**Background**

Steelworks, foundries and fabrication shops move castings, stock and weldments between bays that no single crane spans. They need a battery-powered flat cart that runs on rails already in the floor. The buyer is an integrator, who fits the cart to one customer's track, or another that suits it better, and adds end stops and charger there. We expect to build 60 a year.

**Goals**

- Carry 10 t, spread on bearers, with its centre up to 150 mm from the deck's middle, lengthwise and crosswise.
- Offer a flat, unbroken deck of at least 3,200 x 1,700 mm, no higher than 700 mm above the rail.
- Travel at 20 to 30 m/min fully loaded on level track, with a slower setting.
- Drive for 4 hours on one charge. Integrators hold chargers and spares for 48 V and 1.6 kW of rated traction power, so keep to these.
- Stop within 0.5 m from full speed with 10 t aboard, and hold when power fails. A dead cart must be towable.
- Obey a driver on foot, stop if the control link is lost, offer an emergency stop at both ends, and warn people at both ends by sound and light.
- Let battery and controls be serviced with the cart on its track and a load on the deck.

**Constraints**

- Track: 1,435 mm between the heads of 18 kg/m rail, heads 40 mm wide.
- Overall size, with everything that sticks out: 4,100 x 2,250 mm.
- Apart from the wheels, nothing lower than 40 mm above the rail head.
- Own mass up to 4,000 kg, lifted in one piece by crane.
- Indoors, with dust, scale and knocks.
- All circuits below 60 V. Battery ventilation to EN 62485-3.

The designer's answer:

**What one wheel has to carry**

I reckon with 3,500 kg for the cart. With the load's centre 150 mm off both ways, on a 2,830 mm wheelbase and 1,480 mm between wheel centres, one wheel takes (0.5 + 150/2,830) x (0.5 + 150/1,480) = 33% of the payload. That is 32.6 kN, plus about a quarter of the cart, 8.6 kN: 41 kN. Rolling resistance at 1.5% is 0.015 x 13,500 x 9.81 = 2.0 kN.

**1. A deep frame under a low deck**

Straight girders on top of the wheels would start 390 mm above the rail. At the 700 mm limit, 310 mm remain for girder and deck, and the bearings would hang on legs over 200 mm long. I run two box girders in line with the wheels instead and step them up over each wheel. They are 487 mm deep between the wheels, and the deck lies 600 mm above the rail.

One girder can see 60% of the payload. Set at mid-span, that gives 59 kN x 2.83 m / 4 = 42 kN m. Webs and flanges alone have a section modulus of about 1.76 million mm3, so the stress is 24 MPa. Six cross beams, three deck ribs and six short bars carry the 12.7 mm deck between the girders. All of it is S235 plate and bar.

**2. A bearing on each side of every wheel**

An overhung wheel, 97 mm from its first bearing, would bend its axle with 41 x 0.097 = 4.0 kN m. Held between two bearings 192 mm apart, it makes 2.0 kN m. So each wheel has a short axle in two 22215 spherical roller bearings. The outer one locates and the inner one floats 1.5 mm each way.

The corner housings bolt into bent 12.7 mm plates, and a whole wheel set drops out downward. Milled pads and shims set the axles square and bring all four wheels to bear.

The wheels are cast 42CrMo4 with hardened treads of 370 mm. With 30 mm of rail head in contact, the pressure is 0.418 x √(41,200 x 206,000 / (30 x 185)) = 517 MPa, still to be checked against the rail's steel. The flanges leave 11 mm of side play.

**3. One motor for two wheels**

A motor on each front wheel would need two brakes, two releases and a way to share the load. A single driven wheel would pull 740 mm off centre. One 1.6 kW motor with one reducer between the front wheels turns both together, through a floating shaft and two half-gear couplings on each side. These take up the frame's flexing.

- Speed: 1,500 rpm / 71.2 x π x 0.37 m = 24.5 m/min.
- Needed: 2.0 kN x 0.185 m = 370 N m.
- Given: 10.2 N m x 71.2 x 0.9 = 653 N m rated, and 1,633 N m at starting. The reducer is rated for 1,800 N m.
- Grip: with the load's centre 150 mm away from the drive, and the battery at the rear, the driven wheels carry about 60 kN. At a friction of 0.15 that holds 9.0 kN, against 8.8 kN at starting: too close on a guess, so the starting current must come down.

**4. Stopping, and moving a dead cart**

A 16 N m spring brake sits on the motor's rear shaft and drops when power fails. It gives 16 x 71.2 / 0.185 = 6.2 kN at the rail, or 0.46 m/s2 on 13.5 t. From 0.41 m/s that takes 0.18 m, to which the rotor's inertia and the relays' delay add. For towing, a knob outside one girder screws the brake's lever over in 12 turns, and the thread keeps it there. Two lugs on each end plate take the tow bar: with the rear pair alone, a dead cart could be towed only backward.

**5. A battery that leaves from under the load**

A hatch in the deck would lie under the load. So four 12 V, 250 Ah blocks stand in one tray, which rolls out 1,200 mm at the rear until every block is clear of the deck. Blocks, tray and inner slide members weigh about 377 kg, on slides rated for 500 kg. The tray runs into a touch-proof plug, so drawing it out cuts the battery off.

Level travel at full load takes 2.0 kN x 0.41 m/s = 0.81 kW at the rail. After gear and motor losses that is about 23 A, or 90 Ah in 4 hours. Even the motor's rated 40 A takes only 160 Ah.

Charging gas leaves through notches right under the deck. Four of 24.3 cm2 give 97 cm2, where EN 62485-3 asks 92.

**6. Controls and cables that follow**

The controls sit in a drawer at the front that slides out 220 mm. Its face carries battery isolator, key, slow/fast selector and emergency stop. The rear stop lies in a window of the end plate, 3 mm inside its face, safe from any flat face wider than 110 mm. Both stops, the charger's pilot and the driver's radio or pendant run through one two-channel relay, which opens the contactor and drops the brake. A radio handset paired with the receiver must go out with every cart, since without one nobody could drive it; a pendant can be plugged in instead. Neither is in the model yet.

The isolator's knob stands 47 mm proud of the end plate, and a knock on it would go into the drawer's slides. So a steel bumper runs down the post on each side of the drawer and reaches 80 mm out, as far as the front lugs. Steel on steel would let dust in under the drawer's lid, so it lies on a foam gasket, pressed from 2 mm to 1 mm. That leaves the lid's screws 2 mm of room under the end plate.

Thirteen leads with M16 plugs hang in rolling loops behind the drawer. Those to the rear stop and alarm run mostly in steel conduit.

**Making 60 a year**

- Plates: laser or plasma cut and welded. This volume pays for no press tools.
- Wheel arches, battery tray and drawer shell: cut and bent.
- Pads: sawn from bar, milled loose and welded in last on a setting jig, so that the frame's welding doesn't move them.
- Wheels: cast, turned, broached, hardened and ground.
- Housings: cast ductile iron with 1° of draft and 3 mm of stock on feet and nut seats, then machined.
- Axles: 42CrMo4, turned, milled and ground. Floating shafts: C45.
- Covers: turned from cast-iron bar.
- Bought: motor with brake, reducer, couplings, bearings, seals, slides, battery blocks and all electrics.

**Assembly and service**

1. Weld the two girders, then build the frame on the deck, face down.
2. Weld in the pads on the jig, drill matching holes in place, and paint.
3. Build the four wheel sets on the bench; lift, shim and bolt them.
4. Screw the drive up from below onto two dowels; couple the floating shafts and fit their guards.
5. Run in the filled battery tray and shim its slides.
6. Plug the leads to the drawer and slide it in.
7. Test travel, brake and stops, empty and loaded.

Bearings are greased through a nipple on each housing.

**Check against the brief**

- 10 t, 150 mm off centre: to be tested. In bending, girders see 24 MPa and axle seats 33 MPa, but the axles' fatigue and the welded wheel arches must be worked out before the load test.
- Deck: met, 3,600 x 1,900 mm, unbroken, 600 mm above the rail.
- Speed: met by calculation, 24.5 m/min, with a slow setting.
- 4 hours at 48 V and 1.6 kW: met by calculation.
- Stop within 0.5 m: to be tested; 0.18 m before delays.
- Holding: met, on slopes up to 6.2 / 132 = 4.7%. Towing: met both ways, by two lugs on each end plate.
- Control on foot: open until the parts list has a handset or pendant. Stop on a lost link: met, by the receiver's two stop relays. Stops and alarms at both ends: met.
- Service under load: met, with 1.2 m free behind the cart.
- Track: met, with 11 mm of side play.
- Size: met, 3,760 mm from rear lugs to front lugs, and 2,008 mm over the side lugs.
- Clearance: met, 50 mm.
- Mass: 3,500 kg expected, to be weighed. The two rear and two side lugs lift the cart, the side pair from a spreader. Their welds must be worked out, then proof-loaded.
- Dust and scale: to be tested. Knocks: open. The drawer's lid has its gasket, and the bumpers reach 80 - 47 = 33 mm beyond the isolator's knob. Anything narrower than the 539 mm between them can still hit the knob, so it must be set back or guarded.
- Below 60 V: met, with a charger that stops at 57 V.
- Ventilation: open. The 5% to spare hangs on the charger's gassing current, which the integrator must confirm along with its top voltage; if that current asks for more than 97 cm2, the notches must grow.

Limits and open points:

- The frame has no suspension, so a dip in the track unloads a wheel. Its neighbour can then see 71 kN, not 41. The frame's twist has to be worked out for the track's levels, which the integrator must give.
- An empty cart slides its driven wheels in an emergency stop: they hold 16 kN x 0.15 = 2.4 kN against the brake's 6.2 kN. It still stops in 0.12 m, but flats on the treads would call for a two-step brake.
- The largest free deck field is 297 x 732 mm, so loads on small feet need bearers.
- If one driven wheel hangs free and the other is blocked, a 1,600 N m coupling sees 1,633 N m. The controller must be set to 88 A, not 100 A, to stay below its rating even without gear losses.

design.py (build123d, millimetres) builds the pieces and their assembly, and ends with product, the parts list, where each made piece names the folder of its shop programs. Its other words: bodies: what moves as one, the first standing still; joins: how the copies of a body hold; joints: a tree, each at 0 in the pose drawn; holds_by: the pair that keeps a setting, or hand, or load; stops: copies that meet at the end of a range; couples: gears, screws, belts and cables; followers: pushed along until they touch; rolls: how it runs on the floor; cables: drawn only; order: each copy with the way it comes from, and how far; show: about six seconds of the product at work; along: threaded on before the wire is fixed; carries: the load of its use; yearly: how many are made in a year; spec: the ratings, loads, sizes and flows of such a product; drives: what moves each axis; tools: tool points with their payload; unit: two parts of one bought reducer or screw. Part 1 of 4:

FILE: design.py
"""Battery rail transfer cart, 10 t. X runs along the track, with the control drawer at +X."""
import math
from collections import namedtuple

from build123d import *


# Stock plate
SHEET, PANEL, THIN, LIGHT, WEB, PLATE, HEAVY = 2.28, 3.04, 4.76, 6.35, 7.94, 9.53, 12.7

# Deck, skirts and end plates
LENGTH, WIDTH, DECK_TOP = 3600, 1900, 620
DECK_PLATES = 3  # butted and ground flush to suit the cutting table
UNDER = DECK_TOP - HEAVY
INSIDE = LENGTH / 2 - HEAVY
SKIRT_H, SKIRT_T, SKIRT_SET = 171.45, 9.525, 8
SKIRT_OUT = WIDTH / 2 - SKIRT_SET
SKIRT_IN, SKIRT_Z = SKIRT_OUT - SKIRT_T, UNDER - SKIRT_H
LOBE_Z, LOBE_OUT, LOBE_IN, LOBE_R = 320, 905, 546, 15
NECK_Z, NECK_Y = 420, 447
POST_IN, POST_OUT, POST_Z, POST_NOTCH_Z = 244, 290, 160, 222
LUG_Z, LUG_H, LUG_REACH, LUG_R, LUG_HOLE = 508, 116, 32, 30, 30
END_LUG_Z, END_LUG_LOW, END_LUG_REACH = 570, 70, 50  # high and far out, so that a sling at 35 degrees clears the deck's edge
BUMPER_REACH, BUMPER_H, BUMPER_RUN = END_LUG_REACH + LUG_R, 430, 110  # as far out as the lugs; its top slopes back, clear of their shackles
REAR_POST_OUT = 380
VENT_YS, VENT_L, VENT_H = (-500, -168, 168, 500), 130, 20  # 97 cm2 right under the deck let the charging gas out, where EN 62485-3 asks 92
TAG_L, TAG_H, TAG_T, TAG_X, TAG_Z = 130, 80, 1.21, -1650, 490

# Wheels, on a gauge of 1,435 between the heads of 18 kg/m rail
GAUGE, SIDE_PLAY = 1435, 11
TREAD_D, FLANGE_D = 370, 410  # 400 on the tread would not swing in the lathe
WHEEL_W, FLANGE_W, FLANGE_TIP, FLANGE_ROOT, RIM_BREAK = 104, 24, 20, 5, 3
RIM_ID, HUB_D, DISC_T, DISC_ROOT, DISC_DRAFT, DISC_R = 300, 140, 30, 40, 6, 10
REGISTER_D, REGISTER_H = 304, 12  # inside the rim on the flange's side, for the lathe's jaws
TRACK = (GAUGE - SIDE_PLAY) / 2 - FLANGE_W + WHEEL_W / 2
AXLE_X, AXLE_Z = 1415, FLANGE_D / 2
CLEAR_Z = (FLANGE_D - TREAD_D) / 2 + 50

# Axles, measured outward from the middle of the wheel
SEAT_D, SEAT_PRESS = 85, 0.08  # H7/s6
COLLAR_D, COLLAR_W, LAND_D = 100, 8, 90
JOURNAL_D, JOURNAL_PRESS = 75, 0.02  # m6 for a 22215 bearing
BEARING_D, BEARING_W, BEARING_AT, FLOAT = 130, 31, 80, 1.5
NUT_D, NUT_W, NUT_PITCH, NUT_FACE, NUT_SLOT = 98, 13, 2, 88, 3.5  # KM 15, DIN 981
TAB_D, TAB_T, TAB_W, TAB_SLOT_W, TAB_SLOT_H = 104, 1.5, 8, 9, 4  # MB 15, DIN 5406, and its slot
JOURNAL_L = BEARING_W + 1  # the tab washer rides on its end
RELIEF_W, RELIEF_D, THREAD_L, UNDERCUT_W, UNDERCUT, LEAD_IN = 4, 72, 13, 2.5, 0.4, 1
STUB_D, SHAFT_D, SHAFT_PRESS, SHAFT_BODY, HUB_L = 65, 55, 0.08, 62, 70  # the coupling hubs are shrunk on, H7/u6
WHEEL_KEY, SHAFT_KEY, MOTOR_KEY = (22, 14, 90, 9), (16, 10, 56, 6), (8, 7, 50, 4)  # DIN 6885 A: wide, high, long, sunk
KEY_PLAY = 0.4

# Corner bearing housings and their covers
HOUSING_AT, HOUSING_W, RING_D, DRAFT = 62, 72, 190, 1
HOUSING_BORE = BEARING_D + 0.04  # G7, so that the outer ring can slide
FOOT_FACE, FOOT_END, FOOT_BACK, FOOT_SEAT, SEAT_FROM, FOOT_R = 108, AXLE_Z - CLEAR_Z, 86, 82, 92, 10  # the feet lie inside the arch
GROOVE_W, PAD_FACE, STOCK = 51.5, 103, 3
SEAT_SHIM_T, SEAT_SHIM_W, SEAT_SHIM_HOLE = 1.52, 50, 21  # chosen at assembly from 0.3 to 3, until the axles are square and all four wheels bear
GROOVE_FLOOR = PAD_FACE - SEAT_SHIM_T
NIPPLE_D, NIPPLE_TAP, NIPPLE_ANGLE, GREASE_WAY = 8, 9, -45, 7  # M8 x 1, over the bearing's lubrication groove on its unloaded side
BOLT_AT, BOLT_HOLE = 111, 22
SEAL_D, SEAL_W, LIP_D, LIP_W = 110, 12, 94, 4  # lip seal 90 x 110 x 12
STUB_SEAL_D, STUB_SEAL_W, STUB_HOLE = 85, 10, 68  # lip seal 65 x 85 x 10
COVER_D, COVER_T, COVER_BREAK, CROWN_D, CROWN_H, CROWN_RUN = 200, 20, 3, 134, 3, 6
SPIGOT_D, POCKET_D, POCKET_H = BEARING_D - 0.1, 114, 6
SPIGOT_L = HOUSING_AT + HOUSING_W - BEARING_AT - BEARING_W - 0.1
COVER_PCD, COVER_SCREWS, COVER_START, COVER_SINK, COVER_TAP = 162, 6, 45, 22.4, 19
SEAT_AT = HOUSING_AT + HOUSING_W / 2

# Girders and wheel arches
GIRDER_HALF, GIRDER_Z, SOLE_W = 72, 120, 230
TOP_W = 203.2
WEB_Z, WEB_TOP, WEB_OUT, WEB_IN = GIRDER_Z + HEAVY, UNDER - HEAVY, TRACK + GIRDER_HALF, TRACK - GIRDER_HALF
PAD_W, PAD_T, PAD_L, TONGUE_W, TONGUE_H = 57.15, 18, 160, GROOVE_W - 0.2, 7
ARCH_IN, ARCH_W, ARCH_R = 58, 100, 25
ARCH_FACE = PAD_FACE + PAD_T
ARCH_X, ARCH_Z = AXLE_X - ARCH_FACE - HEAVY, AXLE_Z + ARCH_FACE + HEAVY
STIFFENER_X, STIFFENER_FOOT, GUSSET_XS, GUSSET_FOOT = 1110, 38, (1390, 1610), 80
RIB_Z, RIB_W, TOE_TOP, TOE_FOOT, TOE_H = 200, 48, 135, 55, 46
COPE, MOUSE_HOLE, WHEEL_GAP_X = 50, 12, 1200
DIAPHRAGM_XS = (-STIFFENER_X, -740, -370, 370, 740, STIFFENER_X)

# Cross beams, deck ribs and cable ways
BAY = 740
BEAM_XS = (-GUSSET_XS[0], -STIFFENER_X, -BAY / 2, BAY / 2, STIFFENER_X, GUSSET_XS[0])
BEAM_W, BEAM_Z, KNEE_W = 140, ARCH_Z, 110
DECK_RIB_H, DECK_RIB_YS, NOTCH_PLAY = 101.6, (-335, 0, 335), 0.3
CONDUIT_D, CONDUIT_WALL, CONDUIT_Y, WAY_Z = 50.8, 3.175, 600, 500
LONG_CONDUIT, SHORT_CONDUIT, CONDUIT_END = 1600, 445, 1425
BUSH_Y, BUSH_Z, BUSH_HOLE, BUSH_BORE = 295, 460, 40, 32
HANGER_L, HANGER_LAP, SLOT_L, SLOT_W, SLOT_RIM = 100, 25, 80, 34, 10

# Drive
STAGES = ((3, 18, 66), (2.5, 17, 71), (2, 17, 79))  # module, pinion and wheel, from the axle back to the motor
FACES = ((-70, -10), (-5, 35), (40, 70))
SHAFT_XS = [-sum(m * (a + b) / 2 for m, a, b in STAGES[:k]) for k in range(4)]
RATIO = math.prod(b / a for m, a, b in STAGES)
JOURNALS = (65, 40, 30, 45)
CASE_R, CASE_HALF, CASE_WALL, CASE_ROOM, CASE_TAIL, BOSS_HALF, BOSS_D = 112, 90, 8, 75, -410, 150, 124
MOUNT_OFF, MOUNT_Y, MOUNT_HOLE, DRIVE_PAD_L, DRIVE_PAD_W, CASE_FLANGE_T, CASE_FOOT_T, CASE_FOOT_W = 52, 115, 18, 280, 50.8, 20, 28, 45
DOWEL_D, DOWEL_L, DOWEL_Y, DOWEL_OUT = 10, 32, 90, 12
MOUNT_XS = (STIFFENER_X + MOUNT_OFF, GUSSET_XS[0] - MOUNT_OFF)
DRIVE_PAD_T = BEAM_Z - AXLE_Z - CASE_R
MOTOR_X, MOTOR_Y = AXLE_X + SHAFT_XS[3], 155
MOTOR_FLANGE, MOTOR_FLANGE_T, MOTOR_PCD, MOTOR_SPIGOT, MOTOR_SHAFT, MOTOR_SHAFT_L = 200, 16, 215, 180, 28, 60  # IEC FF215
MOTOR_D, MOTOR_L, ARMATURE_D, BRAKE_D, BRAKE_L = 176, 310, 110, 150, 55
TERMINAL_AT, TERMINAL_OUT, TERMINAL_TOP, TERMINAL_PITCH = 105, 118, 62, 28
LEVER_AT, LEVER_L, LEVER_T, LEVER_PLAY, LEVER_SWING = 35, 150, 6, 2, 8  # the brake's hand release
RELEASE_D, RELEASE_L, RELEASE_PITCH, RELEASE_TURNS, RELEASE_HOLE = 12, 370, 1.75, 12, 15  # its screw, through the far girder
RELEASE_X, RELEASE_TIP = MOTOR_X - LEVER_L, MOTOR_Y + MOTOR_L + LEVER_AT + LEVER_T / 2 + LEVER_PLAY
WELD_NUT_H, JAM_NUT_H, KNOB_D, KNOB_H, KNOB_TAP = 10, 10.8, 63, 40, 24
COUPLING_YS, COUPLING_GAP = (225, 480), 2
COUPLING_D, COUPLING_T, COUPLING_PCD, COUPLING_BOLTS = 156, 12, 130, 4
FLOATING_L = COUPLING_YS[1] - COUPLING_YS[0] - 2 * COUPLING_GAP
STUB_END = TRACK - COUPLING_YS[1] - COUPLING_GAP
GUARD_R, GUARD_REACH, GUARD_BOLT, GUARD_PLAY, SLEEVE_D = 90, 117, 106, 5, 104
GUARD_FROM, GUARD_NOTCH, GUARD_TO, GUARD_YS = 97, 143, 576, (200, 500)
GUARD_TOP, GUARD_NOTCH_Z = BEAM_Z - PLATE - AXLE_Z, 60

# A telescopic slide: its section, the inner member's thickness, neck and head, and the screws of both members, from the mouth
Slide = namedtuple("Slide", "long high thick core neck head travel screw inner_xs outer_xs")
SLIDE_NOSE = 6

# Battery: four 12 V blocks in one tray, which rolls out at the rear under the cross beams
CELL_X, CELL_Y, CELL_H, CELL_GAP, CELLS = 268, 520, 220, 8, 4  # size 8D, which is sold within 2
BAIL_L, BAIL_W, BAIL_T, BAIL_Y, BAIL_PLAY = 130, 60, 10, 190, 4  # its handles fold up out of the lid, as the tray covers its ends
POLE_X, POLE_Y, POST_H, POLE_TAP, TONGUE_T = 95, 200, 6, 16, 3
FOAM_L, FOAM_W, FOAM_T, FOAM_Y, FOAM_EDGE = 160, 25, 12, 180, 14  # squeezed by a third in every gap
PACK_X, PACK_Y = CELLS * (CELL_X + CELL_GAP) + CELL_GAP, CELL_Y + 2 * CELL_GAP
TRAY_X, TRAY_Z, TRAY_L, TRAY_R, TRAY_LIP, TRAY_END_H = -1180, 76, 1144, 6, 35, 200
TRAY_H, TRAY_SIDE, CELL_Z = THIN + CELL_H + CELL_GAP, PACK_Y / 2 + THIN, TRAY_Z + THIN
TRAY_REACH, TRAY_FACE = TRAY_SIDE + TRAY_LIP, PACK_X / 2 + LIGHT
CLAMP_L, CLAMP_W, CLAMP_EDGE, CLAMP_XS = 1100, 76.2, 15, (-400, 0, 400)
TRAY_SHIM_XS, TRAY_SHIM_PITCH, TRAY_SHIM_H = (-145, -525, -1200), 170, 40
TRAY_SLIDE = Slide(1600, 100, 35, 21, 52, 68, 1200, 10, (-80, -400, -780, -1100), [x + way * TRAY_SHIM_PITCH / 2 for x in TRAY_SHIM_XS for way in (1, -1)])
TRAY_MOUTH, TRAY_SLIDE_Z, TRAY_RAIL_H, TRAY_RAIL_T = -1765, 160, 101.6, 9.525
TRAY_RAIL_Z, TRAY_HANGER_TOP, TRAY_HANGER_FOOT = TRAY_SLIDE_Z - TRAY_RAIL_H / 2, 100, 40
HANDLE_L, HANDLE_D, HANDLE_REACH, HANDLE_TAP = 200, 20, 50, 18
DOCK_Z, DOCK_FLANGE, DOCK_BODY, DOCK_NOSE, DOCK_POLE, DOCK_SCREW = 240, (110, 44, 6), (64, 40, 30), (50, 26, 20), 14, 45  # the plug that the tray runs into
DOCK_GAP, DOCK_PIN_D, DOCK_PIN_L = 3, 8, 16  # the halves stay apart at their ends, so that the slides stop and lock the tray
DOCK_X = TRAY_X + TRAY_FACE + 2 * (DOCK_FLANGE[2] + DOCK_BODY[2]) + DOCK_NOSE[2] + DOCK_GAP
DOCK_W, DOCK_H, DOCK_LEG, BRACKET_R = 130, 130, 135, 8

# Control drawer
BOX_W, BOX_Z, BOX_H, BOX_FRONT = 480, 165, 247, 1792
BOX_D, BOX_R, BOX_LIP = 252, 2.3, 28
BOX_BACK, SHELL_L, FLOOR_Z, PANEL_IN = BOX_FRONT - BOX_D, BOX_D - 2 * PANEL, BOX_Z + SHEET, BOX_FRONT - PANEL
BOX_X = BOX_FRONT - BOX_D / 2
CONTROL_Z, CONTROL_PITCH, KEY_Z, LEGEND_Z, PANEL_HOLE, ISOLATOR_HOLE = 298, 140, 345, 380, 22.5, 30.5
SLIDE_Z, SLIDE_H, SLIDE_T, SLIDE_FRONT = 192, 53, 19, BOX_FRONT - SLIDE_NOSE
SLIDE_L, TRAVEL, SLIDE_SCREW_XS = 250, 220, (-215, -45)  # far enough to bring every stud out from under the end plate
BOX_SLIDE = Slide(SLIDE_L, SLIDE_H, SLIDE_T, 13, 28, 36, TRAVEL, 5, SLIDE_SCREW_XS, SLIDE_SCREW_XS)
SHIM_T, SHIM_H = 1.9, 24  # chosen at assembly from 0.5 to 4, to take up the welded rails' spacing
RAIL_GRIP = WEB + 2 * SHIM_T  # the drawer's shims come as a pack: what the gap doesn't take lies outside the rail, so that the screws always end short of the slides' inner members
RAIL_Y, RAIL_TOP, SLIDE_WAY = BOX_W / 2 + SLIDE_T + SHIM_T, 205, BOX_W / 2 + SLIDE_T + 3
TRAY_RAIL_OUT = TRAY_SIDE + TRAY_SLIDE.thick + SHIM_T + TRAY_RAIL_T
RAIL_BACK, RAIL_POST_X, RAIL_POST = 1545, 1600, 50
CABLE_BAR_X, CABLE_BAR_LOW, CABLE_Z = 1635, 26, 480
LID_SCREWS = [(x, y) for x in (-50, 100) for y in (17 - BOX_W / 2, BOX_W / 2 - 17)]
GASKET_T = 1  # foam of 2, pressed to half; the lid's screws still pass under the end plate

# Inside the drawer, from the middle of its floor
GEAR_T, GEAR_L, GEAR_W, GEAR_X, FOOT_T = LIGHT, 180, 420, -28, 4.5
GEAR_Z = FLOOR_Z + GEAR_T
GEAR_SCREWS = [(x, y) for x in (-45, 48) for y in (-185, 185)]
CONTROLLER_AT, CONTACTOR_AT, FUSE_AT, DIN_AT = (-36, 118), (-66, -20), (-66, -135), (9, -92)
CONTROLLER_HOLES, CONTACTOR_HOLES = [(-58, -82), (58, 82), (-58, 82), (58, -82)], [(0, -34), (0, 34)]
FUSE_HOLES, DIN_HOLES, DIN_L = [(0, -55), (0, 55)], [(0, -80), (0, 80)], 234
GEAR_TAPS = [(at[0] + x, at[1] + y) for at, holes in ((CONTROLLER_AT, CONTROLLER_HOLES), (CONTACTOR_AT, CONTACTOR_HOLES), (FUSE_AT, FUSE_HOLES), (DIN_AT, DIN_HOLES)) for x, y in holes]
CONTROLLER_H, CONTACTOR_H, FUSE_H, MODULE_H, STUD_H = 55, 75, 24, 60, 14
CONTROLLER_STUDS, CONTACTOR_STUDS, FUSE_STUDS = [(-20, y) for y in (-55, -20, 20, 55)], [(0, -14), (0, 14)], [(0, -30), (0, 30)]
CONTROLLER_PLUG, ISOLATOR_STUDS = (35, -20), [(22, -45), (-22, -45)]
MODULES = {"Breaker": (-198, 18), "Charge breaker": (-179, 18), "Converter": (-143, 52), "Receiver": (-98, 36), "Stop relay": (-68, 22.5), "Relay board": (-43, 25),
           "Terminal block": (-3, 52)}  # middle, width

# The harness: keyed M16 connectors in the drawer's back, and a grip for each lead in the cable bar
NOSE_D, NOSE_L, NOSE_COLLAR, SOCKET_DEEP, SOCKET_HOLE, PLUG_D, PLUG_L, PLUG_LAP = 16, 12, 3, 14, 16.5, 19, 26, 8
SOCKET_Z, SOCKET_PITCH, GRIP_HOLE, LAYER = 375, 33, 22, 6
LEADS = ("front alarm", "charge plus", "plus", "aerial", "rear stop", "rear alarm", "pilot", "pendant", "charge minus", "minus", "motor 1", "motor 2", "brake")
HEAVY_LEADS = ("plus", "minus", "motor 1", "motor 2")
POWER_LEADS = (*HEAVY_LEADS, "charge plus", "charge minus")
POWER, CORD, SIGNAL = 9, 6, 4  # 16 mm2; 6 mm2, cords and coax; multicore 0.5 mm2
LEAD_YS = {name: (k - (len(LEADS) - 1) / 2) * SOCKET_PITCH for k, name in enumerate(LEADS)}
LEAD_ZS = {name: CABLE_Z + (LAYER if name in HEAVY_LEADS else -LAYER) for name in LEADS}

# Charging socket, pendant socket and aerial face forward in the opening beside the far post, behind the end plate's line
OUTLET_X, OUTLET_Y, OUTLET_Z, OUTLET_W, OUTLET_H = 1720, 278, 330, 162, 160
CHARGER_AT, PENDANT_AT, AERIAL_AT, CHARGER_HOLE = (400, 290), (335, 350), (400, 375), 32.5
CHARGER_SIZE, PENDANT_SIZE, MOUTH_H = (32, 46, 45), (16, 24, 30), 18  # thread, flange, depth with the back shell

# Alarms and the rear emergency stop
ALARM_X, ALARM_Y, ALARM_D, ALARM_H, ALARM_SCREW = 1665, 430, 90, 125, 30
ALARM_TAP, ALARM_ENTRY = 15, 20
ARCH_EDGE = TRACK - ARCH_IN - ARCH_W
STOP_Y, STOP_Z, STOP_WINDOW, STOP_SET, STOP_HEAD_H = 500, 500, 110, 3, 36  # its head lies in a window, behind the rear plate's face
STOP_BOX_W, STOP_BOX_H, STOP_SCREW, STOP_TAP, STOP_PLATE_W = 72, 60, 26, 13, 90

LOW = (Align.CENTER, Align.CENTER, Align.MIN)
HIGH = (Align.CENTER, Align.CENTER, Align.MAX)


def both_sides(half):
    """A closed outline from its right half."""
    return [*half, *[(-x, y) for x, y in reversed(half)]]


def near(shape, *points):
    """The corners of a sketch that lie at these points."""
    return [min(shape.vertices(), key=lambda v: math.dist((v.X, v.Y), point)) for point in points]


def ring(diameter, count, start=0):
    return [(diameter / 2 * math.cos(a), diameter / 2 * math.sin(a)) for a in (math.radians(start + 360 * k / count) for k in range(count))]


def section(*points):
    """Half of a round piece's section, from (diameter, z) points."""
    with BuildSketch(Plane.XZ) as half:
        Polygon(*[(d / 2, z) for d, z in points], align=None)
    return half.sketch


# ---------------------------------------------------------------- frame

def make_deck_plate():
    with BuildPart() as plate:
        Box(LENGTH / DECK_PLATES, WIDTH, HEAVY, align=LOW)
    return plate.part


def make_skirt():
    with BuildPart() as skirt:
        Box(2 * INSIDE, SKIRT_T, SKIRT_H, align=HIGH)
    return skirt.part


def vents(ys):
    """Notches for the charging gas, in an edge that meets the deck."""
    with BuildSketch() as notches:
        with Locations(*[(y, 0) for y in ys]):
            SlotOverall(VENT_L, 2 * VENT_H)
    return notches.sketch


def end_outline(post):
    """Deep at the corners and shallow in the middle, where two posts come down."""
    half = [(WIDTH / 2, UNDER), (WIDTH / 2, SKIRT_Z), (LOBE_OUT, LOBE_Z), (LOBE_IN, LOBE_Z), (NECK_Y, NECK_Z), *post]
    with BuildSketch() as outline:
        Polygon(*both_sides([(y, z - UNDER) for y, z in reversed(half)]), align=None)
        fillet(near(outline, (LOBE_OUT, LOBE_Z - UNDER), (-LOBE_OUT, LOBE_Z - UNDER)), LOBE_R)
    return outline.sketch


def make_front_plate():
    """Its posts flank the drawer."""
    post = [(POST_OUT, NECK_Z), (POST_OUT, POST_Z), (SLIDE_WAY, POST_Z), (SLIDE_WAY, POST_NOTCH_Z), (POST_IN, POST_NOTCH_Z), (POST_IN, NECK_Z)]
    with BuildPart() as plate:
        extrude(end_outline(post), amount=HEAVY)
    return plate.part


def make_rear_plate():
    """Its posts carry the battery's rails; it has the gas outlets and a window for the emergency stop"""
    post = [(REAR_POST_OUT, NECK_Z), (REAR_POST_OUT, TRAY_RAIL_Z), (TRAY_RAIL_OUT, TRAY_RAIL_Z), (TRAY_RAIL_OUT, NECK_Z)]
    with BuildPart() as plate:
        with BuildSketch():
            add(end_outline(post))
            add(vents(VENT_YS), mode=Mode.SUBTRACT)
            with Locations((-STOP_Y, STOP_Z - UNDER)):
                RectangleRounded(STOP_WINDOW, STOP_WINDOW, LOBE_R, mode=Mode.SUBTRACT)
        extrude(amount=HEAVY)
    return plate.part


def make_top_flange():
    with BuildPart() as flange:
        Box(2 * INSIDE, TOP_W, HEAVY, align=HIGH)
    return flange.part


def make_girder_web():
    with BuildPart() as web:
        Box(2 * STIFFENER_X, WEB_TOP - WEB_Z, WEB, align=(Align.CENTER, Align.MIN, Align.MIN))
    return web.part


def make_ported_web():
    """The far girder's webs pass the brake's release screw"""
    with BuildPart() as web:
        add(make_girder_web())
        with Locations((RELEASE_X, AXLE_Z - WEB_Z)):
            Hole(RELEASE_HOLE / 2)
    return web.part


def make_web_end():
    """Steps up over the wheel arch; its splice lies behind the stiffener."""
    step, rise, end, top = ARCH_X - STIFFENER_X, ARCH_Z - WEB_Z, INSIDE - STIFFENER_X, WEB_TOP - WEB_Z
    with BuildPart() as web:
        with BuildSketch() as outline:
            Polygon((0, 0), (step, 0), (step, rise), (end, rise), (end, top), (0, top), align=None)
            fillet(near(outline, (step, rise)), ARCH_R + HEAVY)
        extrude(amount=WEB)
    return web.part


def make_bottom_flange():
    with BuildPart() as flange:
        Box(2 * STIFFENER_X, SOLE_W, HEAVY, align=LOW)
    return flange.part


def make_flange_end():
    """Forks round the wheel."""
    gap = WHEEL_GAP_X - STIFFENER_X
    with BuildPart() as flange:
        with BuildSketch() as outline:
            Rectangle(ARCH_X - STIFFENER_X, SOLE_W, align=(Align.MIN, Align.CENTER))
            with Locations((gap, 0)):
                Rectangle(ARCH_X - WHEEL_GAP_X, 2 * ARCH_IN, align=(Align.MIN, Align.CENTER), mode=Mode.SUBTRACT)
            fillet(near(outline, (gap, ARCH_IN), (gap, -ARCH_IN)), HEAVY)
        extrude(amount=HEAVY)
    return flange.part


def make_diaphragm():
    """Its clipped corners clear the long welds and vent the girder."""
    with BuildPart() as plate:
        with BuildSketch() as outline:
            Rectangle(2 * (GIRDER_HALF - WEB), WEB_TOP - WEB_Z, align=(Align.CENTER, Align.MIN))
            chamfer(outline.vertices(), MOUSE_HOLE)
        extrude(amount=WEB)
    return plate.part


def make_left_arch():
    """The bent plate that takes a corner housing; the origin lies on the axle, in the plane of the bolts."""
    back, end = ARCH_FACE + HEAVY, INSIDE - AXLE_X
    with BuildPart() as arch:
        with BuildSketch(Plane.XZ.offset(SEAT_AT - ARCH_IN)) as side:
            Polygon((-back, -FOOT_END), (-ARCH_FACE, -FOOT_END), (-ARCH_FACE, ARCH_FACE), (end, ARCH_FACE), (end, back), (-back, back), align=None)
            fillet(near(side, (-ARCH_FACE, ARCH_FACE)), ARCH_R)
            fillet(near(side, (-back, back)), ARCH_R + HEAVY)
        extrude(amount=ARCH_W, dir=(0, 1, 0))
        with Locations(Pos(BOLT_AT, 0, ARCH_FACE), Pos(-ARCH_FACE, 0, -BOLT_AT) * Rot(Y=-90)):
            Cylinder(BOLT_HOLE / 2, HEAVY, align=LOW, mode=Mode.SUBTRACT)
    return arch.part


def make_right_arch():
    with BuildPart() as arch:
        add(mirror(make_left_arch(), Plane.XZ, mode=Mode.PRIVATE))
    return arch.part


def make_seat_pad():
    """A tongue for the housing's groove; the origin is its bolt hole, on the milled face."""
    with BuildPart() as pad:
        with Locations((FOOT_END - BOLT_AT - PAD_L / 2, 0)):
            Box(PAD_L, PAD_W, PAD_T, align=HIGH)
            with GridLocations(0, PAD_W, 1, 2):
                Box(PAD_L, PAD_W - TONGUE_W, TONGUE_H, align=HIGH, mode=Mode.SUBTRACT)
        Hole(BOLT_HOLE / 2)
    return pad.part


def make_seat_shim():
    """Lies in the housing's groove; the origin is its bolt hole"""
    with BuildPart() as shim:
        with BuildSketch():
            with Locations((FOOT_END - BOLT_AT - PAD_L / 2, 0)):
                RectangleRounded(PAD_L, SEAT_SHIM_W, 3)
            Circle(SEAT_SHIM_HOLE / 2, mode=Mode.SUBTRACT)
        extrude(amount=SEAT_SHIM_T)
    return shim.part


def side_gusset(foot, bottom):
    """Stands on a flange beside the web, and widens to the skirt; the origin is where web and deck meet."""
    reach, low, knee = SKIRT_IN - WEB_OUT, bottom - UNDER, SKIRT_Z - UNDER
    with BuildPart() as gusset:
        with BuildSketch():
            Polygon((0, low + MOUSE_HOLE), (MOUSE_HOLE, low), (foot, low), (reach, knee), (reach, -MOUSE_HOLE), (reach - MOUSE_HOLE, 0), (COPE, 0), (0, -COPE), align=None)
        extrude(amount=PLATE)
    return gusset.part


def make_stiffener():
    return side_gusset(STIFFENER_FOOT, WEB_Z)


def make_arch_gusset():
    return side_gusset(GUSSET_FOOT, ARCH_Z)


def make_outrigger():
    """Holds the skirt and the deck's edge between the stiffeners"""
    reach, low = SKIRT_IN - WEB_OUT, SKIRT_Z - UNDER + MOUSE_HOLE
    with BuildPart() as gusset:
        with BuildSketch():
            Polygon((0, low), (reach, low), (reach, -MOUSE_HOLE), (reach - MOUSE_HOLE, 0), (COPE, 0), (0, -COPE), align=None)
        extrude(amount=PLATE)
    return gusset.part


def make_knee():
    """Under a cross beam, inside the girder"""
    high = BEAM_Z - WEB_Z
    with BuildPart() as knee:
        with BuildSketch():
            Polygon((0, MOUSE_HOLE), (MOUSE_HOLE, 0), (STIFFENER_FOOT, 0), (KNEE_W, high), (MOUSE_HOLE, high), (0, high - MOUSE_HOLE), align=None)
        extrude(amount=PLATE)
    return knee.part


def make_web_rib():
    with BuildPart() as rib:
        Box(ARCH_X - STIFFENER_X - PLATE / 2, RIB_W, PLATE, align=LOW)
    return rib.part


def make_toe_gusset():
    with BuildPart() as toe:
        with BuildSketch():
            Polygon((0, 0), (-TOE_TOP, 0), (-TOE_TOP, -PLATE / 2), (-TOE_FOOT, -TOE_H), (0, -TOE_H), align=None)
        extrude(amount=WEB)
    return toe.part


def make_beam_web():
    """Notched for the deck ribs, with ways for the conduit and a cable bush"""
    with BuildPart() as web:
        with BuildSketch() as outline:
            Rectangle(2 * WEB_IN, UNDER - BEAM_Z - HEAVY, align=(Align.CENTER, Align.MAX))
            chamfer(near(outline, (WEB_IN, 0), (-WEB_IN, 0)), COPE)
            with Locations(*[(y, 0) for y in DECK_RIB_YS]):
                Rectangle(HEAVY + NOTCH_PLAY, DECK_RIB_H + NOTCH_PLAY, align=(Align.CENTER, Align.MAX), mode=Mode.SUBTRACT)
            with Locations((CONDUIT_Y, WAY_Z - UNDER)):
                Circle((CONDUIT_D + NOTCH_PLAY) / 2, mode=Mode.SUBTRACT)
            with Locations((BUSH_Y, BUSH_Z - UNDER)):
                Circle(BUSH_HOLE / 2, mode=Mode.SUBTRACT)
        extrude(amount=WEB)
    return web.part


def make_vented_web():
    """Over the battery; the plain web ahead of it keeps the gas from the motor"""
    with BuildPart() as web:
        add(make_beam_web())
        extrude(vents(VENT_YS), amount=WEB, mode=Mode.SUBTRACT)
    return web.part


MOUNT_YS, DOWEL_YS = (-MOUNT_Y, MOUNT_Y), (-DOWEL_Y, DOWEL_Y)


def make_beam_flange():
    with BuildPart() as flange:
        Box(BEAM_W, 2 * WEB_IN, HEAVY, align=LOW)
    return flange.part


def make_drive_flange():
    """Carries the reducer; its slots let drill, tap and reamer run out of the pad"""
    with BuildPart() as flange:
        add(make_beam_flange())
        with BuildSketch():
            with Locations(*[(MOUNT_OFF - 2, (a + b) / 2) for a, b in zip(MOUNT_YS, DOWEL_YS)]):
                SlotCenterToCenter(MOUNT_Y - DOWEL_Y, MOUNT_HOLE + 4, rotation=90)
        extrude(amount=HEAVY, mode=Mode.SUBTRACT)
    return flange.part


def make_drive_pad():
    """Tapped M16 and reamed for the dowels"""
    with BuildPart() as pad:
        Box(DRIVE_PAD_L, DRIVE_PAD_W, DRIVE_PAD_T, align=HIGH)
        with Locations(*[(y, 0) for y in MOUNT_YS]):
            Hole(16 / 2)
        with Locations(*[(y, 0) for y in DOWEL_YS]):
            Hole(DOWEL_D / 2)
    return pad.part


def make_deck_rib():
    with BuildPart() as rib:
        Box(2 * INSIDE, HEAVY, DECK_RIB_H, align=HIGH)
    return rib.part


def make_grid_bar():
    """Between the deck ribs, in the middle of each long bay"""
    with BuildPart() as bar:
        with BuildSketch():
            Rectangle(DECK_RIB_YS[-1] - HEAVY, DECK_RIB_H, align=(Align.CENTER, Align.MAX))
            add(vents([0]), mode=Mode.SUBTRACT)
        extrude(amount=HEAVY)
    return bar.part


def lug(above, below, reach):
    """An eye for a 3.25 t shackle; its foot reaches above and below the hole."""
    def touch(high):
        slope = math.atan2(high, -reach) - math.acos(LUG_R / math.hypot(high, reach))
        return reach + LUG_R * math.cos(slope), LUG_R * math.sin(slope)

    top, bottom = touch(above), (touch(below)[0], -touch(below)[1])
    with BuildPart() as eye:
        with BuildSketch():
            with BuildLine():
                Polyline(top, (0, above), (0, -below), bottom)
                ThreePointArc(bottom, (reach + LUG_R, 0), top)
            make_face()
            with Locations((reach, 0)):
                Circle(LUG_HOLE / 2, mode=Mode.SUBTRACT)
        extrude(amount=HEAVY, dir=(0, 0, 1))
    return eye.part


def make_lifting_lug():
    """One at each front stiffener, for upright slings from a spreader."""
    return lug(LUG_H / 2, LUG_H / 2, LUG_REACH)


def make_end_lug():
    """On an end plate, in line with an outer deck rib; the rear pair lifts, and both pairs tow"""
    return lug(LUG_R, END_LUG_LOW, END_LUG_REACH)


def make_bumper():
    """Stands on edge down a post of the front plate, and takes the knocks for the drawer; the origin is the post's foot"""
    with BuildPart() as bumper:
        with BuildSketch() as outline:
            Polygon((0, 0), (BUMPER_REACH, 0), (BUMPER_REACH, BUMPER_H - BUMPER_RUN), (0, BUMPER_H), align=None)
            fillet(near(outline, (BUMPER_REACH, 0), (BUMPER_REACH, BUMPER_H - BUMPER_RUN)), LOBE_R)
        extrude(amount=HEAVY)
    return bumper.part


def make_rating_plate():
    with BuildPart() as tag:
        with BuildSketch():
            RectangleRounded(TAG_L, TAG_H, 5)
        extrude(amount=TAG_T)
    return tag.part


def conduit(length):
    with BuildPart() as tube:
        with BuildSketch(Plane.YZ):
            Circle(CONDUIT_D / 2)
            Circle(CONDUIT_D / 2 - CONDUIT_WALL, mode=Mode.SUBTRACT)
        extrude(amount=length / 2, both=True)
    return tube.part


def make_long_conduit():
    return conduit(LONG_CONDUIT)


def make_short_conduit():
    return conduit(SHORT_CONDUIT)


RAIL_HOLES = [(SLIDE_FRONT + x - RAIL_BACK, SLIDE_Z - POST_Z) for x in SLIDE_SCREW_XS]


def make_slide_rail(drilled=True):
    """Runs back from the end plate's post, and hangs from the deck."""
    long, top, arm, post = INSIDE - RAIL_BACK, UNDER - POST_Z, RAIL_TOP - POST_Z, RAIL_POST_X - RAIL_BACK
    with BuildPart() as rail:
        with BuildSketch() as outline:
            Polygon((0, 0), (long, 0), (long, arm), (post + RAIL_POST, arm), (post + RAIL_POST, top), (post, top), (post, arm), (0, arm), align=None)
            fillet(near(outline, (post, arm), (post + RAIL_POST, arm)), HEAVY)
        extrude(amount=WEB)
        if drilled:
            with Locations(*RAIL_HOLES):
                Hole(5.5 / 2)
    return rail.part


def make_cable_bar():
    """Grips the fixed ends of the loops that follow the drawer"""
    with BuildPart() as bar:
        with BuildSketch():
            Rectangle(2 * RAIL_Y, CABLE_BAR_LOW, align=(Align.CENTER, Align.MAX))
            Rectangle(2 * RAIL_Y, UNDER - CABLE_Z - COPE, align=(Align.CENTER, Align.MIN))
            with Locations((0, UNDER - CABLE_Z)):
                Rectangle(HEAVY + NOTCH_PLAY, DECK_RIB_H + NOTCH_PLAY, align=(Align.CENTER, Align.MAX), mode=Mode.SUBTRACT)
            with Locations(*[(LEAD_YS[name], LEAD_ZS[name] - CABLE_Z) for name in LEADS]):
                Circle(GRIP_HOLE / 2, mode=Mode.SUBTRACT)
        extrude(amount=PANEL)
    return bar.part


def make_cable_hanger():
    """Laps a deck rib, and carries the cables that cross under it"""
    low = SLOT_W / 2 + SLOT_RIM
    with BuildPart() as hanger:
        with BuildSketch():
            with Locations((0, -low)):
                RectangleRounded(HANGER_L, low + UNDER - DECK_RIB_H + HANGER_LAP - CABLE_Z, 5, align=(Align.CENTER, Align.MIN))
            SlotOverall(SLOT_L, SLOT_W, mode=Mode.SUBTRACT)
        extrude(amount=PANEL)
    return hanger.part


def shim_strip(pitch, high, hole):
    """Between a slide and its rail, under two screws"""
    with BuildPart() as shim:
        with BuildSketch():
            SlotCenterToCenter(pitch, high)
            with GridLocations(pitch, 0, 2, 1):
                Circle(hole / 2, mode=Mode.SUBTRACT)
        extrude(amount=SHIM_T)
    return shim.part


def make_slide_shim():
    return shim_strip(SLIDE_SCREW_XS[1] - SLIDE_SCREW_XS[0], SHIM_H, 5.5)


def make_tray_shim():
    return shim_strip(TRAY_SHIM_PITCH, TRAY_SHIM_H, 11)


TRAY_RAIL_HOLES = [(-x, 0) for x in TRAY_SLIDE.outer_xs]


def make_tray_rail():
    """Carries one of the battery's slides; the origin lies at the slide's mouth"""
    with BuildPart() as rail:
        with Locations((TRAY_SLIDE.long, 0)):
            Box(TRAY_SLIDE.long + TRAY_MOUTH + LENGTH / 2, TRAY_RAIL_H, TRAY_RAIL_T, align=(Align.MAX, Align.CENTER, Align.MIN))
        with Locations(*TRAY_RAIL_HOLES):
            Hole(11 / 2)
    return rail.part


def make_tray_hanger():
    """From a cross beam down to the back of a rail"""
    low = TRAY_RAIL_Z - BEAM_Z
    with BuildPart() as hanger:
        with BuildSketch():
            Polygon((0, 0), (0, low), (TRAY_HANGER_FOOT, low), (TRAY_HANGER_TOP, 0), align=None)
        extrude(amount=PLATE)
    return hanger.part


def angle_bracket(wide, face, leg, thick, holes):
    """Its face runs along Y and has the holes (x, y, d); its leg runs along Z. The origin lies on the outer corner."""
    with BuildPart() as bracket:
        with BuildSketch(Plane.YZ) as fold:
            Polygon((0, 0), (face, 0), (face, thick), (thick, thick), (thick, leg), (0, leg), align=None)
            fillet(near(fold, (thick, thick)), BRACKET_R)
            fillet(near(fold, (0, 0)), BRACKET_R + thick)
        extrude(amount=wide / 2, both=True)
        for x, y, d in holes:
            with Locations((x, y)):
                Hole(d / 2)
    return bracket.part


DOCK_BRACKET, DOCK_TAPS = (DOCK_W, DOCK_H, DOCK_LEG, LIGHT), [(side * DOCK_SCREW, BEAM_Z - DOCK_Z) for side in (-1, 1)]
OUTLET_BRACKET = (OUTLET_H, OUTLET_W, INSIDE - OUTLET_X + THIN, THIN)
OUTLET_HOLES = [(OUTLET_Z - z, y - OUTLET_Y, d) for (y, z), d in ((CHARGER_AT, CHARGER_HOLE), (PENDANT_AT, SOCKET_HOLE), (AERIAL_AT, SOCKET_HOLE))]


def make_dock_bracket():
    """Under a cross beam; tapped M5 for the battery's plug"""
    return angle_bracket(*DOCK_BRACKET, [(x, y, 5) for x, y in DOCK_TAPS])


def make_outlet_bracket():
    """Behind the far post; carries the sockets and the aerial"""
    return angle_bracket(*OUTLET_BRACKET, OUTLET_HOLES)


GUARD_TAPS = [(side * GUARD_BOLT, y) for side in (-1, 1) for y in GUARD_YS]
ALARM_HOLES = [(-ALARM_SCREW, 0), (ALARM_SCREW, 0)]


def make_guard_roof(tapped=True):
    """Under the front cross beam; tapped M8"""
    with BuildPart() as roof:
        with Locations((0, GUARD_NOTCH)):
            Box(2 * GUARD_REACH, GUARD_TO - GUARD_NOTCH, PLATE, align=(Align.CENTER, Align.MIN, Align.MIN))
        if tapped:
            with Locations(*GUARD_TAPS):
                Hole(8 / 2)
    return roof.part


def make_guard_end():
    """Hangs from the roof over the reducer's neck, and shuts the guard toward the reducer"""
    with BuildPart() as end:
        with BuildSketch():
            Rectangle(2 * (GUARD_R - GUARD_PLAY), GUARD_TOP, align=(Align.CENTER, Align.MIN))
            Circle(BOSS_D / 2 + GUARD_PLAY, mode=Mode.SUBTRACT)
        extrude(amount=LIGHT)
    return end.part


def make_alarm_bracket(drilled=True):
    with BuildPart() as bracket:
        with BuildSketch():
            Circle(ALARM_D / 2)
            Rectangle(ALARM_D, ARCH_EDGE + 2 * HEAVY - ALARM_Y, align=(Align.CENTER, Align.MIN))
        extrude(amount=WEB)
        if drilled:
            with Locations(*ALARM_HOLES):
                Hole(5.5 / 2)
    return bracket.part


STOP_HOLES = [(-STOP_SCREW, 0), (STOP_SCREW, 0)]


def make_stop_bracket():
    """Hangs from the deck behind the rear plate's window"""
    with BuildPart() as bracket:
        with BuildSketch() as outline:
            with Locations((0, UNDER - STOP_Z)):
                Rectangle(STOP_PLATE_W, UNDER - STOP_Z + STOP_PLATE_W / 2, align=(Align.CENTER, Align.MAX))
            fillet(outline.vertices().group_by(Axis.Y)[0], 10)
            Circle(GRIP_HOLE / 2, mode=Mode.SUBTRACT)
            with Locations(*STOP_HOLES):
                Circle(5.5 / 2, mode=Mode.SUBTRACT)
        extrude(amount=THIN)
    return bracket.part


# ---------------------------------------------------------------- running gear; Z points outward along the axle

FLANGE_AT = FLANGE_W - WHEEL_W / 2


def wheel_dish():
    """The cast hollows on both faces; the disc thickens toward hub and rim, which feed it."""
    deep, top = (WHEEL_W - DISC_ROOT) / 2, WHEEL_W / 2 + 2 * STOCK
    lean, over = (n * math.tan(math.radians(DISC_DRAFT)) for n in (deep, 2 * STOCK))
    hub, rim = (HUB_D / 2 + lean, DISC_ROOT / 2), (RIM_ID / 2 - lean, DISC_ROOT / 2)
    with BuildSketch(Plane.XZ) as dish:
        with BuildLine():
            Polyline(rim, (RIM_ID / 2 + over, top), (HUB_D / 2 - over, top), hub)
            ThreePointArc(hub, ((HUB_D + RIM_ID) / 4, DISC_T / 2), rim)
        make_face()
        fillet(dish.vertices().group_by(Axis.Y)[0], DISC_R)
        mirror(about=Plane.XZ)
    return dish.sketch


def make_wheel():
    """A single-flanged crane wheel, pressed on and keyed."""
    half, bore = WHEEL_W / 2, SEAT_D / 2
    tread, flange = TREAD_D / 2, FLANGE_D / 2
    with BuildPart() as wheel:
        with BuildSketch(Plane.XZ) as outline:
            Polygon((bore, -half), (flange, -half), (flange, FLANGE_TIP - half), (tread, FLANGE_AT), (tread, half), (bore, half), align=None)
            fillet(near(outline, (tread, FLANGE_AT)), FLANGE_ROOT)
            fillet(near(outline, (flange, FLANGE_TIP - half)), FLANGE_ROOT)
            chamfer(near(outline, (tread, half), (flange, -half)), RIM_BREAK)
            chamfer(near(outline, (bore, half), (bore, -half)), LEAD_IN)
        revolve(axis=Axis.Z)
        revolve(wheel_dish(), axis=Axis.Z, mode=Mode.SUBTRACT)
        inside = (HUB_D + RIM_ID) / 2
        revolve(section((inside, -half), (REGISTER_D, -half), (REGISTER_D, REGISTER_H - half), (inside, REGISTER_H - half)), axis=Axis.Z, mode=Mode.SUBTRACT)
        Box(keyway_top(SEAT_D, WHEEL_KEY), WHEEL_KEY[0], WHEEL_W, align=(Align.MIN, Align.CENTER, Align.CENTER), mode=Mode.SUBTRACT)
    return wheel.part


def keyway_top(shaft, key):
    return shaft / 2 - key[3] + key[1] + KEY_PLAY


def key_seat(shaft, key, *places):
    """The outlines of keyways along Z, on their floor."""
    with BuildSketch(Plane.YZ.offset(shaft / 2 - key[3])) as seats:
        with Locations(*[(0, z) for z in places]):
            SlotOverall(key[2], key[0], rotation=90)
    return seats.sketch


def journal(shoulder, bearing):
    """(diameter, distance) from a shoulder over a bearing's seat and its lock nut's thread."""
    d, relief = JOURNAL_D + JOURNAL_PRESS, bearing + JOURNAL_L
    end = relief + RELIEF_W + THREAD_L
    return [(d - 2 * UNDERCUT, shoulder), (d - 2 * UNDERCUT, shoulder + UNDERCUT_W), (d, shoulder + UNDERCUT_W), (d, relief), (RELIEF_D, relief), (RELIEF_D, relief + RELIEF_W),
            (JOURNAL_D, relief + RELIEF_W), (JOURNAL_D, end - 1.5), (JOURNAL_D - 3, end)]


SEAT_END, INNER_AT = WHEEL_W / 2 - 1, BEARING_AT + FLOAT
STUB_KEY_AT = HUB_L / 2 - STUB_END
TAB_SLOT_L = RELIEF_W + THREAD_L + TAB_SLOT_W
TAB_SLOTS = [way * (at + BEARING_W + TAB_SLOT_L / 2) for way, at in ((1, BEARING_AT), (-1, INNER_AT))]  # from each bearing's face out through the thread


def axle(driven):
    seat, collar = SEAT_D + SEAT_PRESS, WHEEL_W / 2 + COLLAR_W
    outer = [(COLLAR_D, -WHEEL_W / 2), (seat - 2 * UNDERCUT, -WHEEL_W / 2), (seat - 2 * UNDERCUT, UNDERCUT_W - WHEEL_W / 2), (seat, UNDERCUT_W - WHEEL_W / 2),
             (seat, SEAT_END - 3 * LEAD_IN), (seat - 2 * LEAD_IN, SEAT_END), *journal(SEAT_END, BEARING_AT)]
    inner = [(COLLAR_D, collar), (LAND_D, collar), (LAND_D, INNER_AT - 2 * LEAD_IN), (LAND_D - 2 * LEAD_IN, INNER_AT), *journal(INNER_AT, INNER_AT)]
    if driven:
        hub, d = STUB_END - HUB_L, SHAFT_D + SHAFT_PRESS
        inner += [(STUB_D, inner[-1][1]), (STUB_D, hub - 2 * LEAD_IN), (STUB_D - 2 * LEAD_IN, hub), (d - 2 * UNDERCUT, hub),
                  (d - 2 * UNDERCUT, hub + UNDERCUT_W), (d, hub + UNDERCUT_W), (d, STUB_END - LEAD_IN), (d - 2 * LEAD_IN, STUB_END)]
    with BuildPart() as shaft:
        revolve(section((0, -inner[-1][1]), *[(d, -z) for d, z in reversed(inner)], *outer, (0, outer[-1][1])), axis=Axis.Z)
        extrude(key_seat(SEAT_D, WHEEL_KEY, 0), amount=WHEEL_KEY[1], mode=Mode.SUBTRACT)
        with BuildSketch(Plane.YZ.offset(JOURNAL_D / 2 - TAB_SLOT_H)):
            with Locations(*[(0, z) for z in TAB_SLOTS]):
                SlotCenterToCenter(TAB_SLOT_L, TAB_SLOT_W, rotation=90)
        extrude(amount=2 * TAB_SLOT_H, mode=Mode.SUBTRACT)
        if driven:
            extrude(key_seat(SHAFT_D, SHAFT_KEY, STUB_KEY_AT), amount=SHAFT_KEY[1], mode=Mode.SUBTRACT)
    return shaft.part


def make_drive_axle():
    return axle(driven=True)


def make_idler_axle():
    return axle(driven=False)


SPACER_L, SPACER_BORE = BEARING_AT - WHEEL_W / 2, JOURNAL_D + 0.1


def make_spacer():
    """Between the wheel and the outer bearing; the seal runs on it"""
    with BuildPart() as spacer:
        revolve(section((SPACER_BORE + LEAD_IN, 0), (COLLAR_D, 0), (COLLAR_D, COLLAR_W), (LAND_D, COLLAR_W), (LAND_D, SPACER_L - 2 * LEAD_IN), (LAND_D - 2 * LEAD_IN, SPACER_L),
                        (SPACER_BORE + LEAD_IN, SPACER_L), (SPACER_BORE, SPACER_L - LEAD_IN / 2), (SPACER_BORE, LEAD_IN / 2)), axis=Axis.Z)
    return spacer.part


FEET = (Location(), Rot(Z=90) * Rot(Y=180))  # the housing's two feet mirror each other
SHOULDER_AT = BEARING_AT - HOUSING_AT
NIPPLE = Rot(Z=NIPPLE_ANGLE) * Pos(RING_D / 2, 0, SHOULDER_AT + (BEARING_W + FLOAT) / 2) * Rot(Y=90)


def housing_outline():
    """The casting at its parting: a ring with two feet, and stock on their faces and nut seats."""
    r, face, seat = RING_D / 2, FOOT_FACE + STOCK, FOOT_SEAT - STOCK
    heel, meet = r * math.sqrt(2) - face + STOCK, math.sqrt(r * r - FOOT_BACK ** 2)
    foot = [(meet, FOOT_BACK), (SEAT_FROM - (FOOT_BACK - seat), FOOT_BACK), (SEAT_FROM, seat), (FOOT_END, seat), (FOOT_END, face), (-heel, face)]
    with BuildSketch() as outline:
        with BuildLine():
            Polyline(*foot, *[(-y, -x) for x, y in reversed(foot)])
            ThreePointArc((-FOOT_BACK, -meet), ring(RING_D, 1, -45)[0], (meet, FOOT_BACK))
        make_face()
        fillet(near(outline, (meet, FOOT_BACK), (-FOOT_BACK, -meet)), FOOT_R / 2)
    return outline.sketch


def make_bearing_housing():
    """The crane builder's corner housing; Z runs from its wheel side to its cover face."""
    with BuildPart() as housing:
        extrude(Pos(Z=HOUSING_W) * housing_outline(), amount=HOUSING_W, dir=(0, 0, -1), taper=DRAFT)
        revolve(section((0, 0), (LIP_D, 0), (LIP_D, LIP_W), (SEAL_D, LIP_W), (SEAL_D, SHOULDER_AT - LEAD_IN), (SEAL_D + 2 * LEAD_IN, SHOULDER_AT), (HOUSING_BORE, SHOULDER_AT),
                        (HOUSING_BORE, HOUSING_W - LEAD_IN), (HOUSING_BORE + 2 * LEAD_IN, HOUSING_W), (0, HOUSING_W)), axis=Axis.Z, mode=Mode.SUBTRACT)
        for foot in FEET:
            face = Pos(Z=HOUSING_W / 2) * foot * Rot(X=-90)
            with Locations(face * Pos(Z=FOOT_FACE)):
                Box(2 * RING_D, RING_D, RING_D, align=LOW, mode=Mode.SUBTRACT)
            with Locations(face * Pos(Z=GROOVE_FLOOR)):
                Box(2 * RING_D, GROOVE_W, RING_D, align=LOW, mode=Mode.SUBTRACT)
            with Locations(face * Pos(BOLT_AT, 0, FOOT_SEAT)):
                Box(2 * (BOLT_AT - FOOT_BACK), RING_D, 2 * STOCK, align=HIGH, mode=Mode.SUBTRACT)
                Cylinder(BOLT_HOLE / 2, FOOT_FACE - FOOT_SEAT, align=LOW, mode=Mode.SUBTRACT)
        with Locations(*[(x, y, HOUSING_W) for x, y in COVER_HOLES]):
            Hole(10 / 2, COVER_TAP)
            Hole(8.5 / 2, COVER_TAP + 5)
        with Locations(NIPPLE):
            Cylinder(NIPPLE_D / 2, NIPPLE_TAP, align=HIGH, mode=Mode.SUBTRACT)
            Cylinder(GREASE_WAY / 2, RING_D / 2, align=HIGH, mode=Mode.SUBTRACT)
    return housing.part


COVER_HOLES = ring(COVER_PCD, COVER_SCREWS, COVER_START)
FLOAT_SPIGOT = SPIGOT_L - 2 * FLOAT


def cover(spigot, sealed=False):
    """Z = 0 is the face that seats on the housing."""
    top = COVER_T + CROWN_H
    middle = [(STUB_HOLE, top), (STUB_HOLE, POCKET_H + STUB_SEAL_W), (STUB_SEAL_D, POCKET_H + STUB_SEAL_W), (STUB_SEAL_D, POCKET_H + LEAD_IN), (STUB_SEAL_D + 2 * LEAD_IN, POCKET_H)] if sealed else [(0, top), (0, POCKET_H)]
    with BuildPart() as lid:
        revolve(section((POCKET_D, POCKET_H), (POCKET_D, -spigot), (SPIGOT_D - 2 * LEAD_IN, -spigot), (SPIGOT_D, LEAD_IN - spigot), (SPIGOT_D, 0), (COVER_D, 0), (COVER_D, COVER_T - COVER_BREAK),
                        (COVER_D - 2 * COVER_BREAK, COVER_T), (CROWN_D, COVER_T), (CROWN_D - 2 * CROWN_RUN, top), *middle), axis=Axis.Z)
        with Locations(*[(x, y, COVER_T) for x, y in COVER_HOLES]):
            CounterSinkHole(11 / 2, COVER_SINK / 2, counter_sink_angle=90)
    return lid.part

def make_bearing_cover():
    return cover(SPIGOT_L)


def make_inner_cover():
    return cover(FLOAT_SPIGOT)  # lets the inner bearing float


def make_seal_cover():
    return cover(FLOAT_SPIGOT, sealed=True)


FLOATING_KEYS = (HUB_L / 2, FLOATING_L - HUB_L / 2)


def make_floating_shaft():
    d = SHAFT_D + SHAFT_PRESS
    end = [(0, 0), (d - 2 * LEAD_IN, 0), (d, LEAD_IN), (d, HUB_L - UNDERCUT_W), (d - 2 * UNDERCUT, HUB_L - UNDERCUT_W), (d - 2 * UNDERCUT, HUB_L), (SHAFT_BODY, HUB_L)]
    with BuildPart() as shaft:
        revolve(section(*end, *[(d, FLOATING_L - z) for d, z in reversed(end)]), axis=Axis.Z)
        extrude(key_seat(SHAFT_D, SHAFT_KEY, *FLOATING_KEYS), amount=SHAFT_KEY[1], mode=Mode.SUBTRACT)
    return shaft.part


def make_coupling_guard():
    """A trough round a floating shaft and its couplings, notched for the reducer's feet; the origin lies on the axle"""
    a, b, under = GUARD_R, GUARD_R + SHEET, GUARD_TOP - SHEET
    with BuildPart() as guard:
        with BuildSketch(Plane.XZ.offset(-GUARD_FROM)) as trough:
            with BuildLine():
                for side in (-1, 1):
                    Polyline(*[(side * x, z) for x, z in ((a, 0), (a, GUARD_TOP), (GUARD_REACH, GUARD_TOP), (GUARD_REACH, under), (b, under), (b, 0))])
                for r in (a, b):
                    ThreePointArc((-r, 0), (0, -r), (r, 0))
            make_face()
            fillet(near(trough, (-b, under), (b, under)), BOX_R)
            fillet(near(trough, (-a, GUARD_TOP), (a, GUARD_TOP)), BOX_R + SHEET)
        extrude(amount=GUARD_TO - GUARD_FROM, dir=(0, 1, 0))
        with Locations((0, GUARD_NOTCH, GUARD_NOTCH_Z)):
            Box(2 * GUARD_REACH, GUARD_NOTCH, GUARD_TOP, align=(Align.CENTER, Align.MAX, Align.MIN), mode=Mode.SUBTRACT)
        with Locations(*[(x, y, GUARD_TOP) for x, y in GUARD_TAPS]):
            Hole(9 / 2, SHEET)
    return guard.part


# ---------------------------------------------------------------- battery

CLAMP_Y = TRAY_REACH - CLAMP_EDGE
LIP_HOLES = [(x, side * CLAMP_Y) for side in (-1, 1) for x in CLAMP_XS]
WALL_HOLES = [(TRAY_MOUTH - x - TRAY_X, TRAY_SLIDE_Z - TRAY_Z) for x in TRAY_SLIDE.inner_xs]
CLAMP_HOLES = [(x, CLAMP_W / 2 - CLAMP_EDGE) for x in CLAMP_XS]
END_TAPS = [(side * DOCK_SCREW, DOCK_Z - CELL_Z) for side in (-1, 1)]
HANDLE_HOLES = [(side * HANDLE_L / 2, DOCK_Z - CELL_Z) for side in (-1, 1)]


def make_battery_tray():
    """A trough with a lip on each side for a clamp bar"""
    a, b = PACK_Y / 2, TRAY_SIDE
    with BuildPart() as tray:
        with BuildSketch(Plane.YZ) as hat:
            Polygon(*both_sides([(b, 0), (b, TRAY_H - THIN), (TRAY_REACH, TRAY_H - THIN), (TRAY_REACH, TRAY_H), (a, TRAY_H), (a, THIN)]), align=None)
            fillet(near(hat, *both_sides([(a, THIN), (b, TRAY_H - THIN)])), TRAY_R)
            fillet(near(hat, *both_sides([(b, 0), (a, TRAY_H)])), TRAY_R + THIN)
        extrude(amount=TRAY_L / 2, both=True)
        with Locations(*LIP_HOLES):
            Hole(9 / 2)
        with Locations(*[Pos(x, 0, z) * Rot(X=90) for x, z in WALL_HOLES]):
            Hole(11 / 2)
    return tray.part


def make_tray_end(tapped=True):
    """Takes the handle at the rear and the plug at the front; its clipped corners drain the tray"""
    with BuildPart() as plate:
        with BuildSketch() as outline:
            Rectangle(PACK_Y, TRAY_END_H, align=(Align.CENTER, Align.MIN))
            chamfer(outline.vertices().group_by(Axis.Y)[0], MOUSE_HOLE)
            with Locations(*HANDLE_HOLES):
                Circle(11 / 2, mode=Mode.SUBTRACT)
        extrude(amount=LIGHT)
        if tapped:
            with Locations(*END_TAPS):
                Hole(5 / 2)
    return plate.part


def make_clamp_bar():
    """Bolted hard on a lip, it reaches over the blocks' ends and presses on each through a foam pad"""
    with BuildPart() as bar:
        Box(CLAMP_L, CLAMP_W, LIGHT, align=LOW)
        with Locations(*CLAMP_HOLES):
            Hole(9 / 2)
    return bar.part


# ---------------------------------------------------------------- control drawer

FLOOR_HOLES = [(x, y, 5.5) for x, y in GEAR_SCREWS]
SIDE_HOLES = [(SLIDE_FRONT + x - BOX_X, SLIDE_Z - BOX_Z) for x in SLIDE_SCREW_XS]
CLINCH_HOLE = 6.4


def make_box_shell():
    """Floor and sides, with a lip on each side for the lid."""
    a, b, lip = BOX_W / 2 - SHEET, BOX_W / 2, BOX_W / 2 - BOX_LIP
    with BuildPart() as shell:
        with BuildSketch(Plane.YZ) as fold:
            Polygon(*both_sides([(b, 0), (b, BOX_H), (lip, BOX_H), (lip, BOX_H - SHEET), (a, BOX_H - SHEET), (a, SHEET)]), align=None)
            fillet(near(fold, *both_sides([(a, SHEET), (a, BOX_H - SHEET)])), BOX_R)
            fillet(near(fold, *both_sides([(b, 0), (b, BOX_H)])), BOX_R + SHEET)
        extrude(amount=SHELL_L / 2, both=True)
        for x, y, d in FLOOR_HOLES:
            with Locations((x, y, SHEET)):
                Hole(d / 2, SHEET)
        with Locations(*[(x, y, BOX_H) for x, y in LID_SCREWS]):
            Hole(CLINCH_HOLE / 2, SHEET)
        with Locations(*[Pos(x, 0, z) * Rot(X=90) for x, z in SIDE_HOLES]):
            Hole(5.5 / 2)
    return shell.part


def box_wall(holes):
    with BuildPart() as wall:
        with BuildSketch():
            RectangleRounded(BOX_W, BOX_H, BOX_R + SHEET, align=(Align.CENTER, Align.MIN))
            for y, z, d in holes:
                with Locations((y, z - BOX_Z)):
                    Circle(d / 2, mode=Mode.SUBTRACT)
        extrude(amount=PANEL)
    return wall.part


def make_box_front():
    return box_wall([(-CONTROL_PITCH, CONTROL_Z, ISOLATOR_HOLE), (0, CONTROL_Z, PANEL_HOLE), (0, KEY_Z, PANEL_HOLE), (CONTROL_PITCH, CONTROL_Z, PANEL_HOLE)])


def make_box_back():
    return box_wall([(y, SOCKET_Z, SOCKET_HOLE) for y in LEAD_YS.values()])


def make_box_lid():
    with BuildPart() as lid:
        with BuildSketch():
            RectangleRounded(BOX_D, BOX_W - 2 * SHEET, BOX_R)
            with Locations(*LID_SCREWS):
                Circle(5.5 / 2, mode=Mode.SUBTRACT)
        extrude(amount=SHEET)
    return lid.part
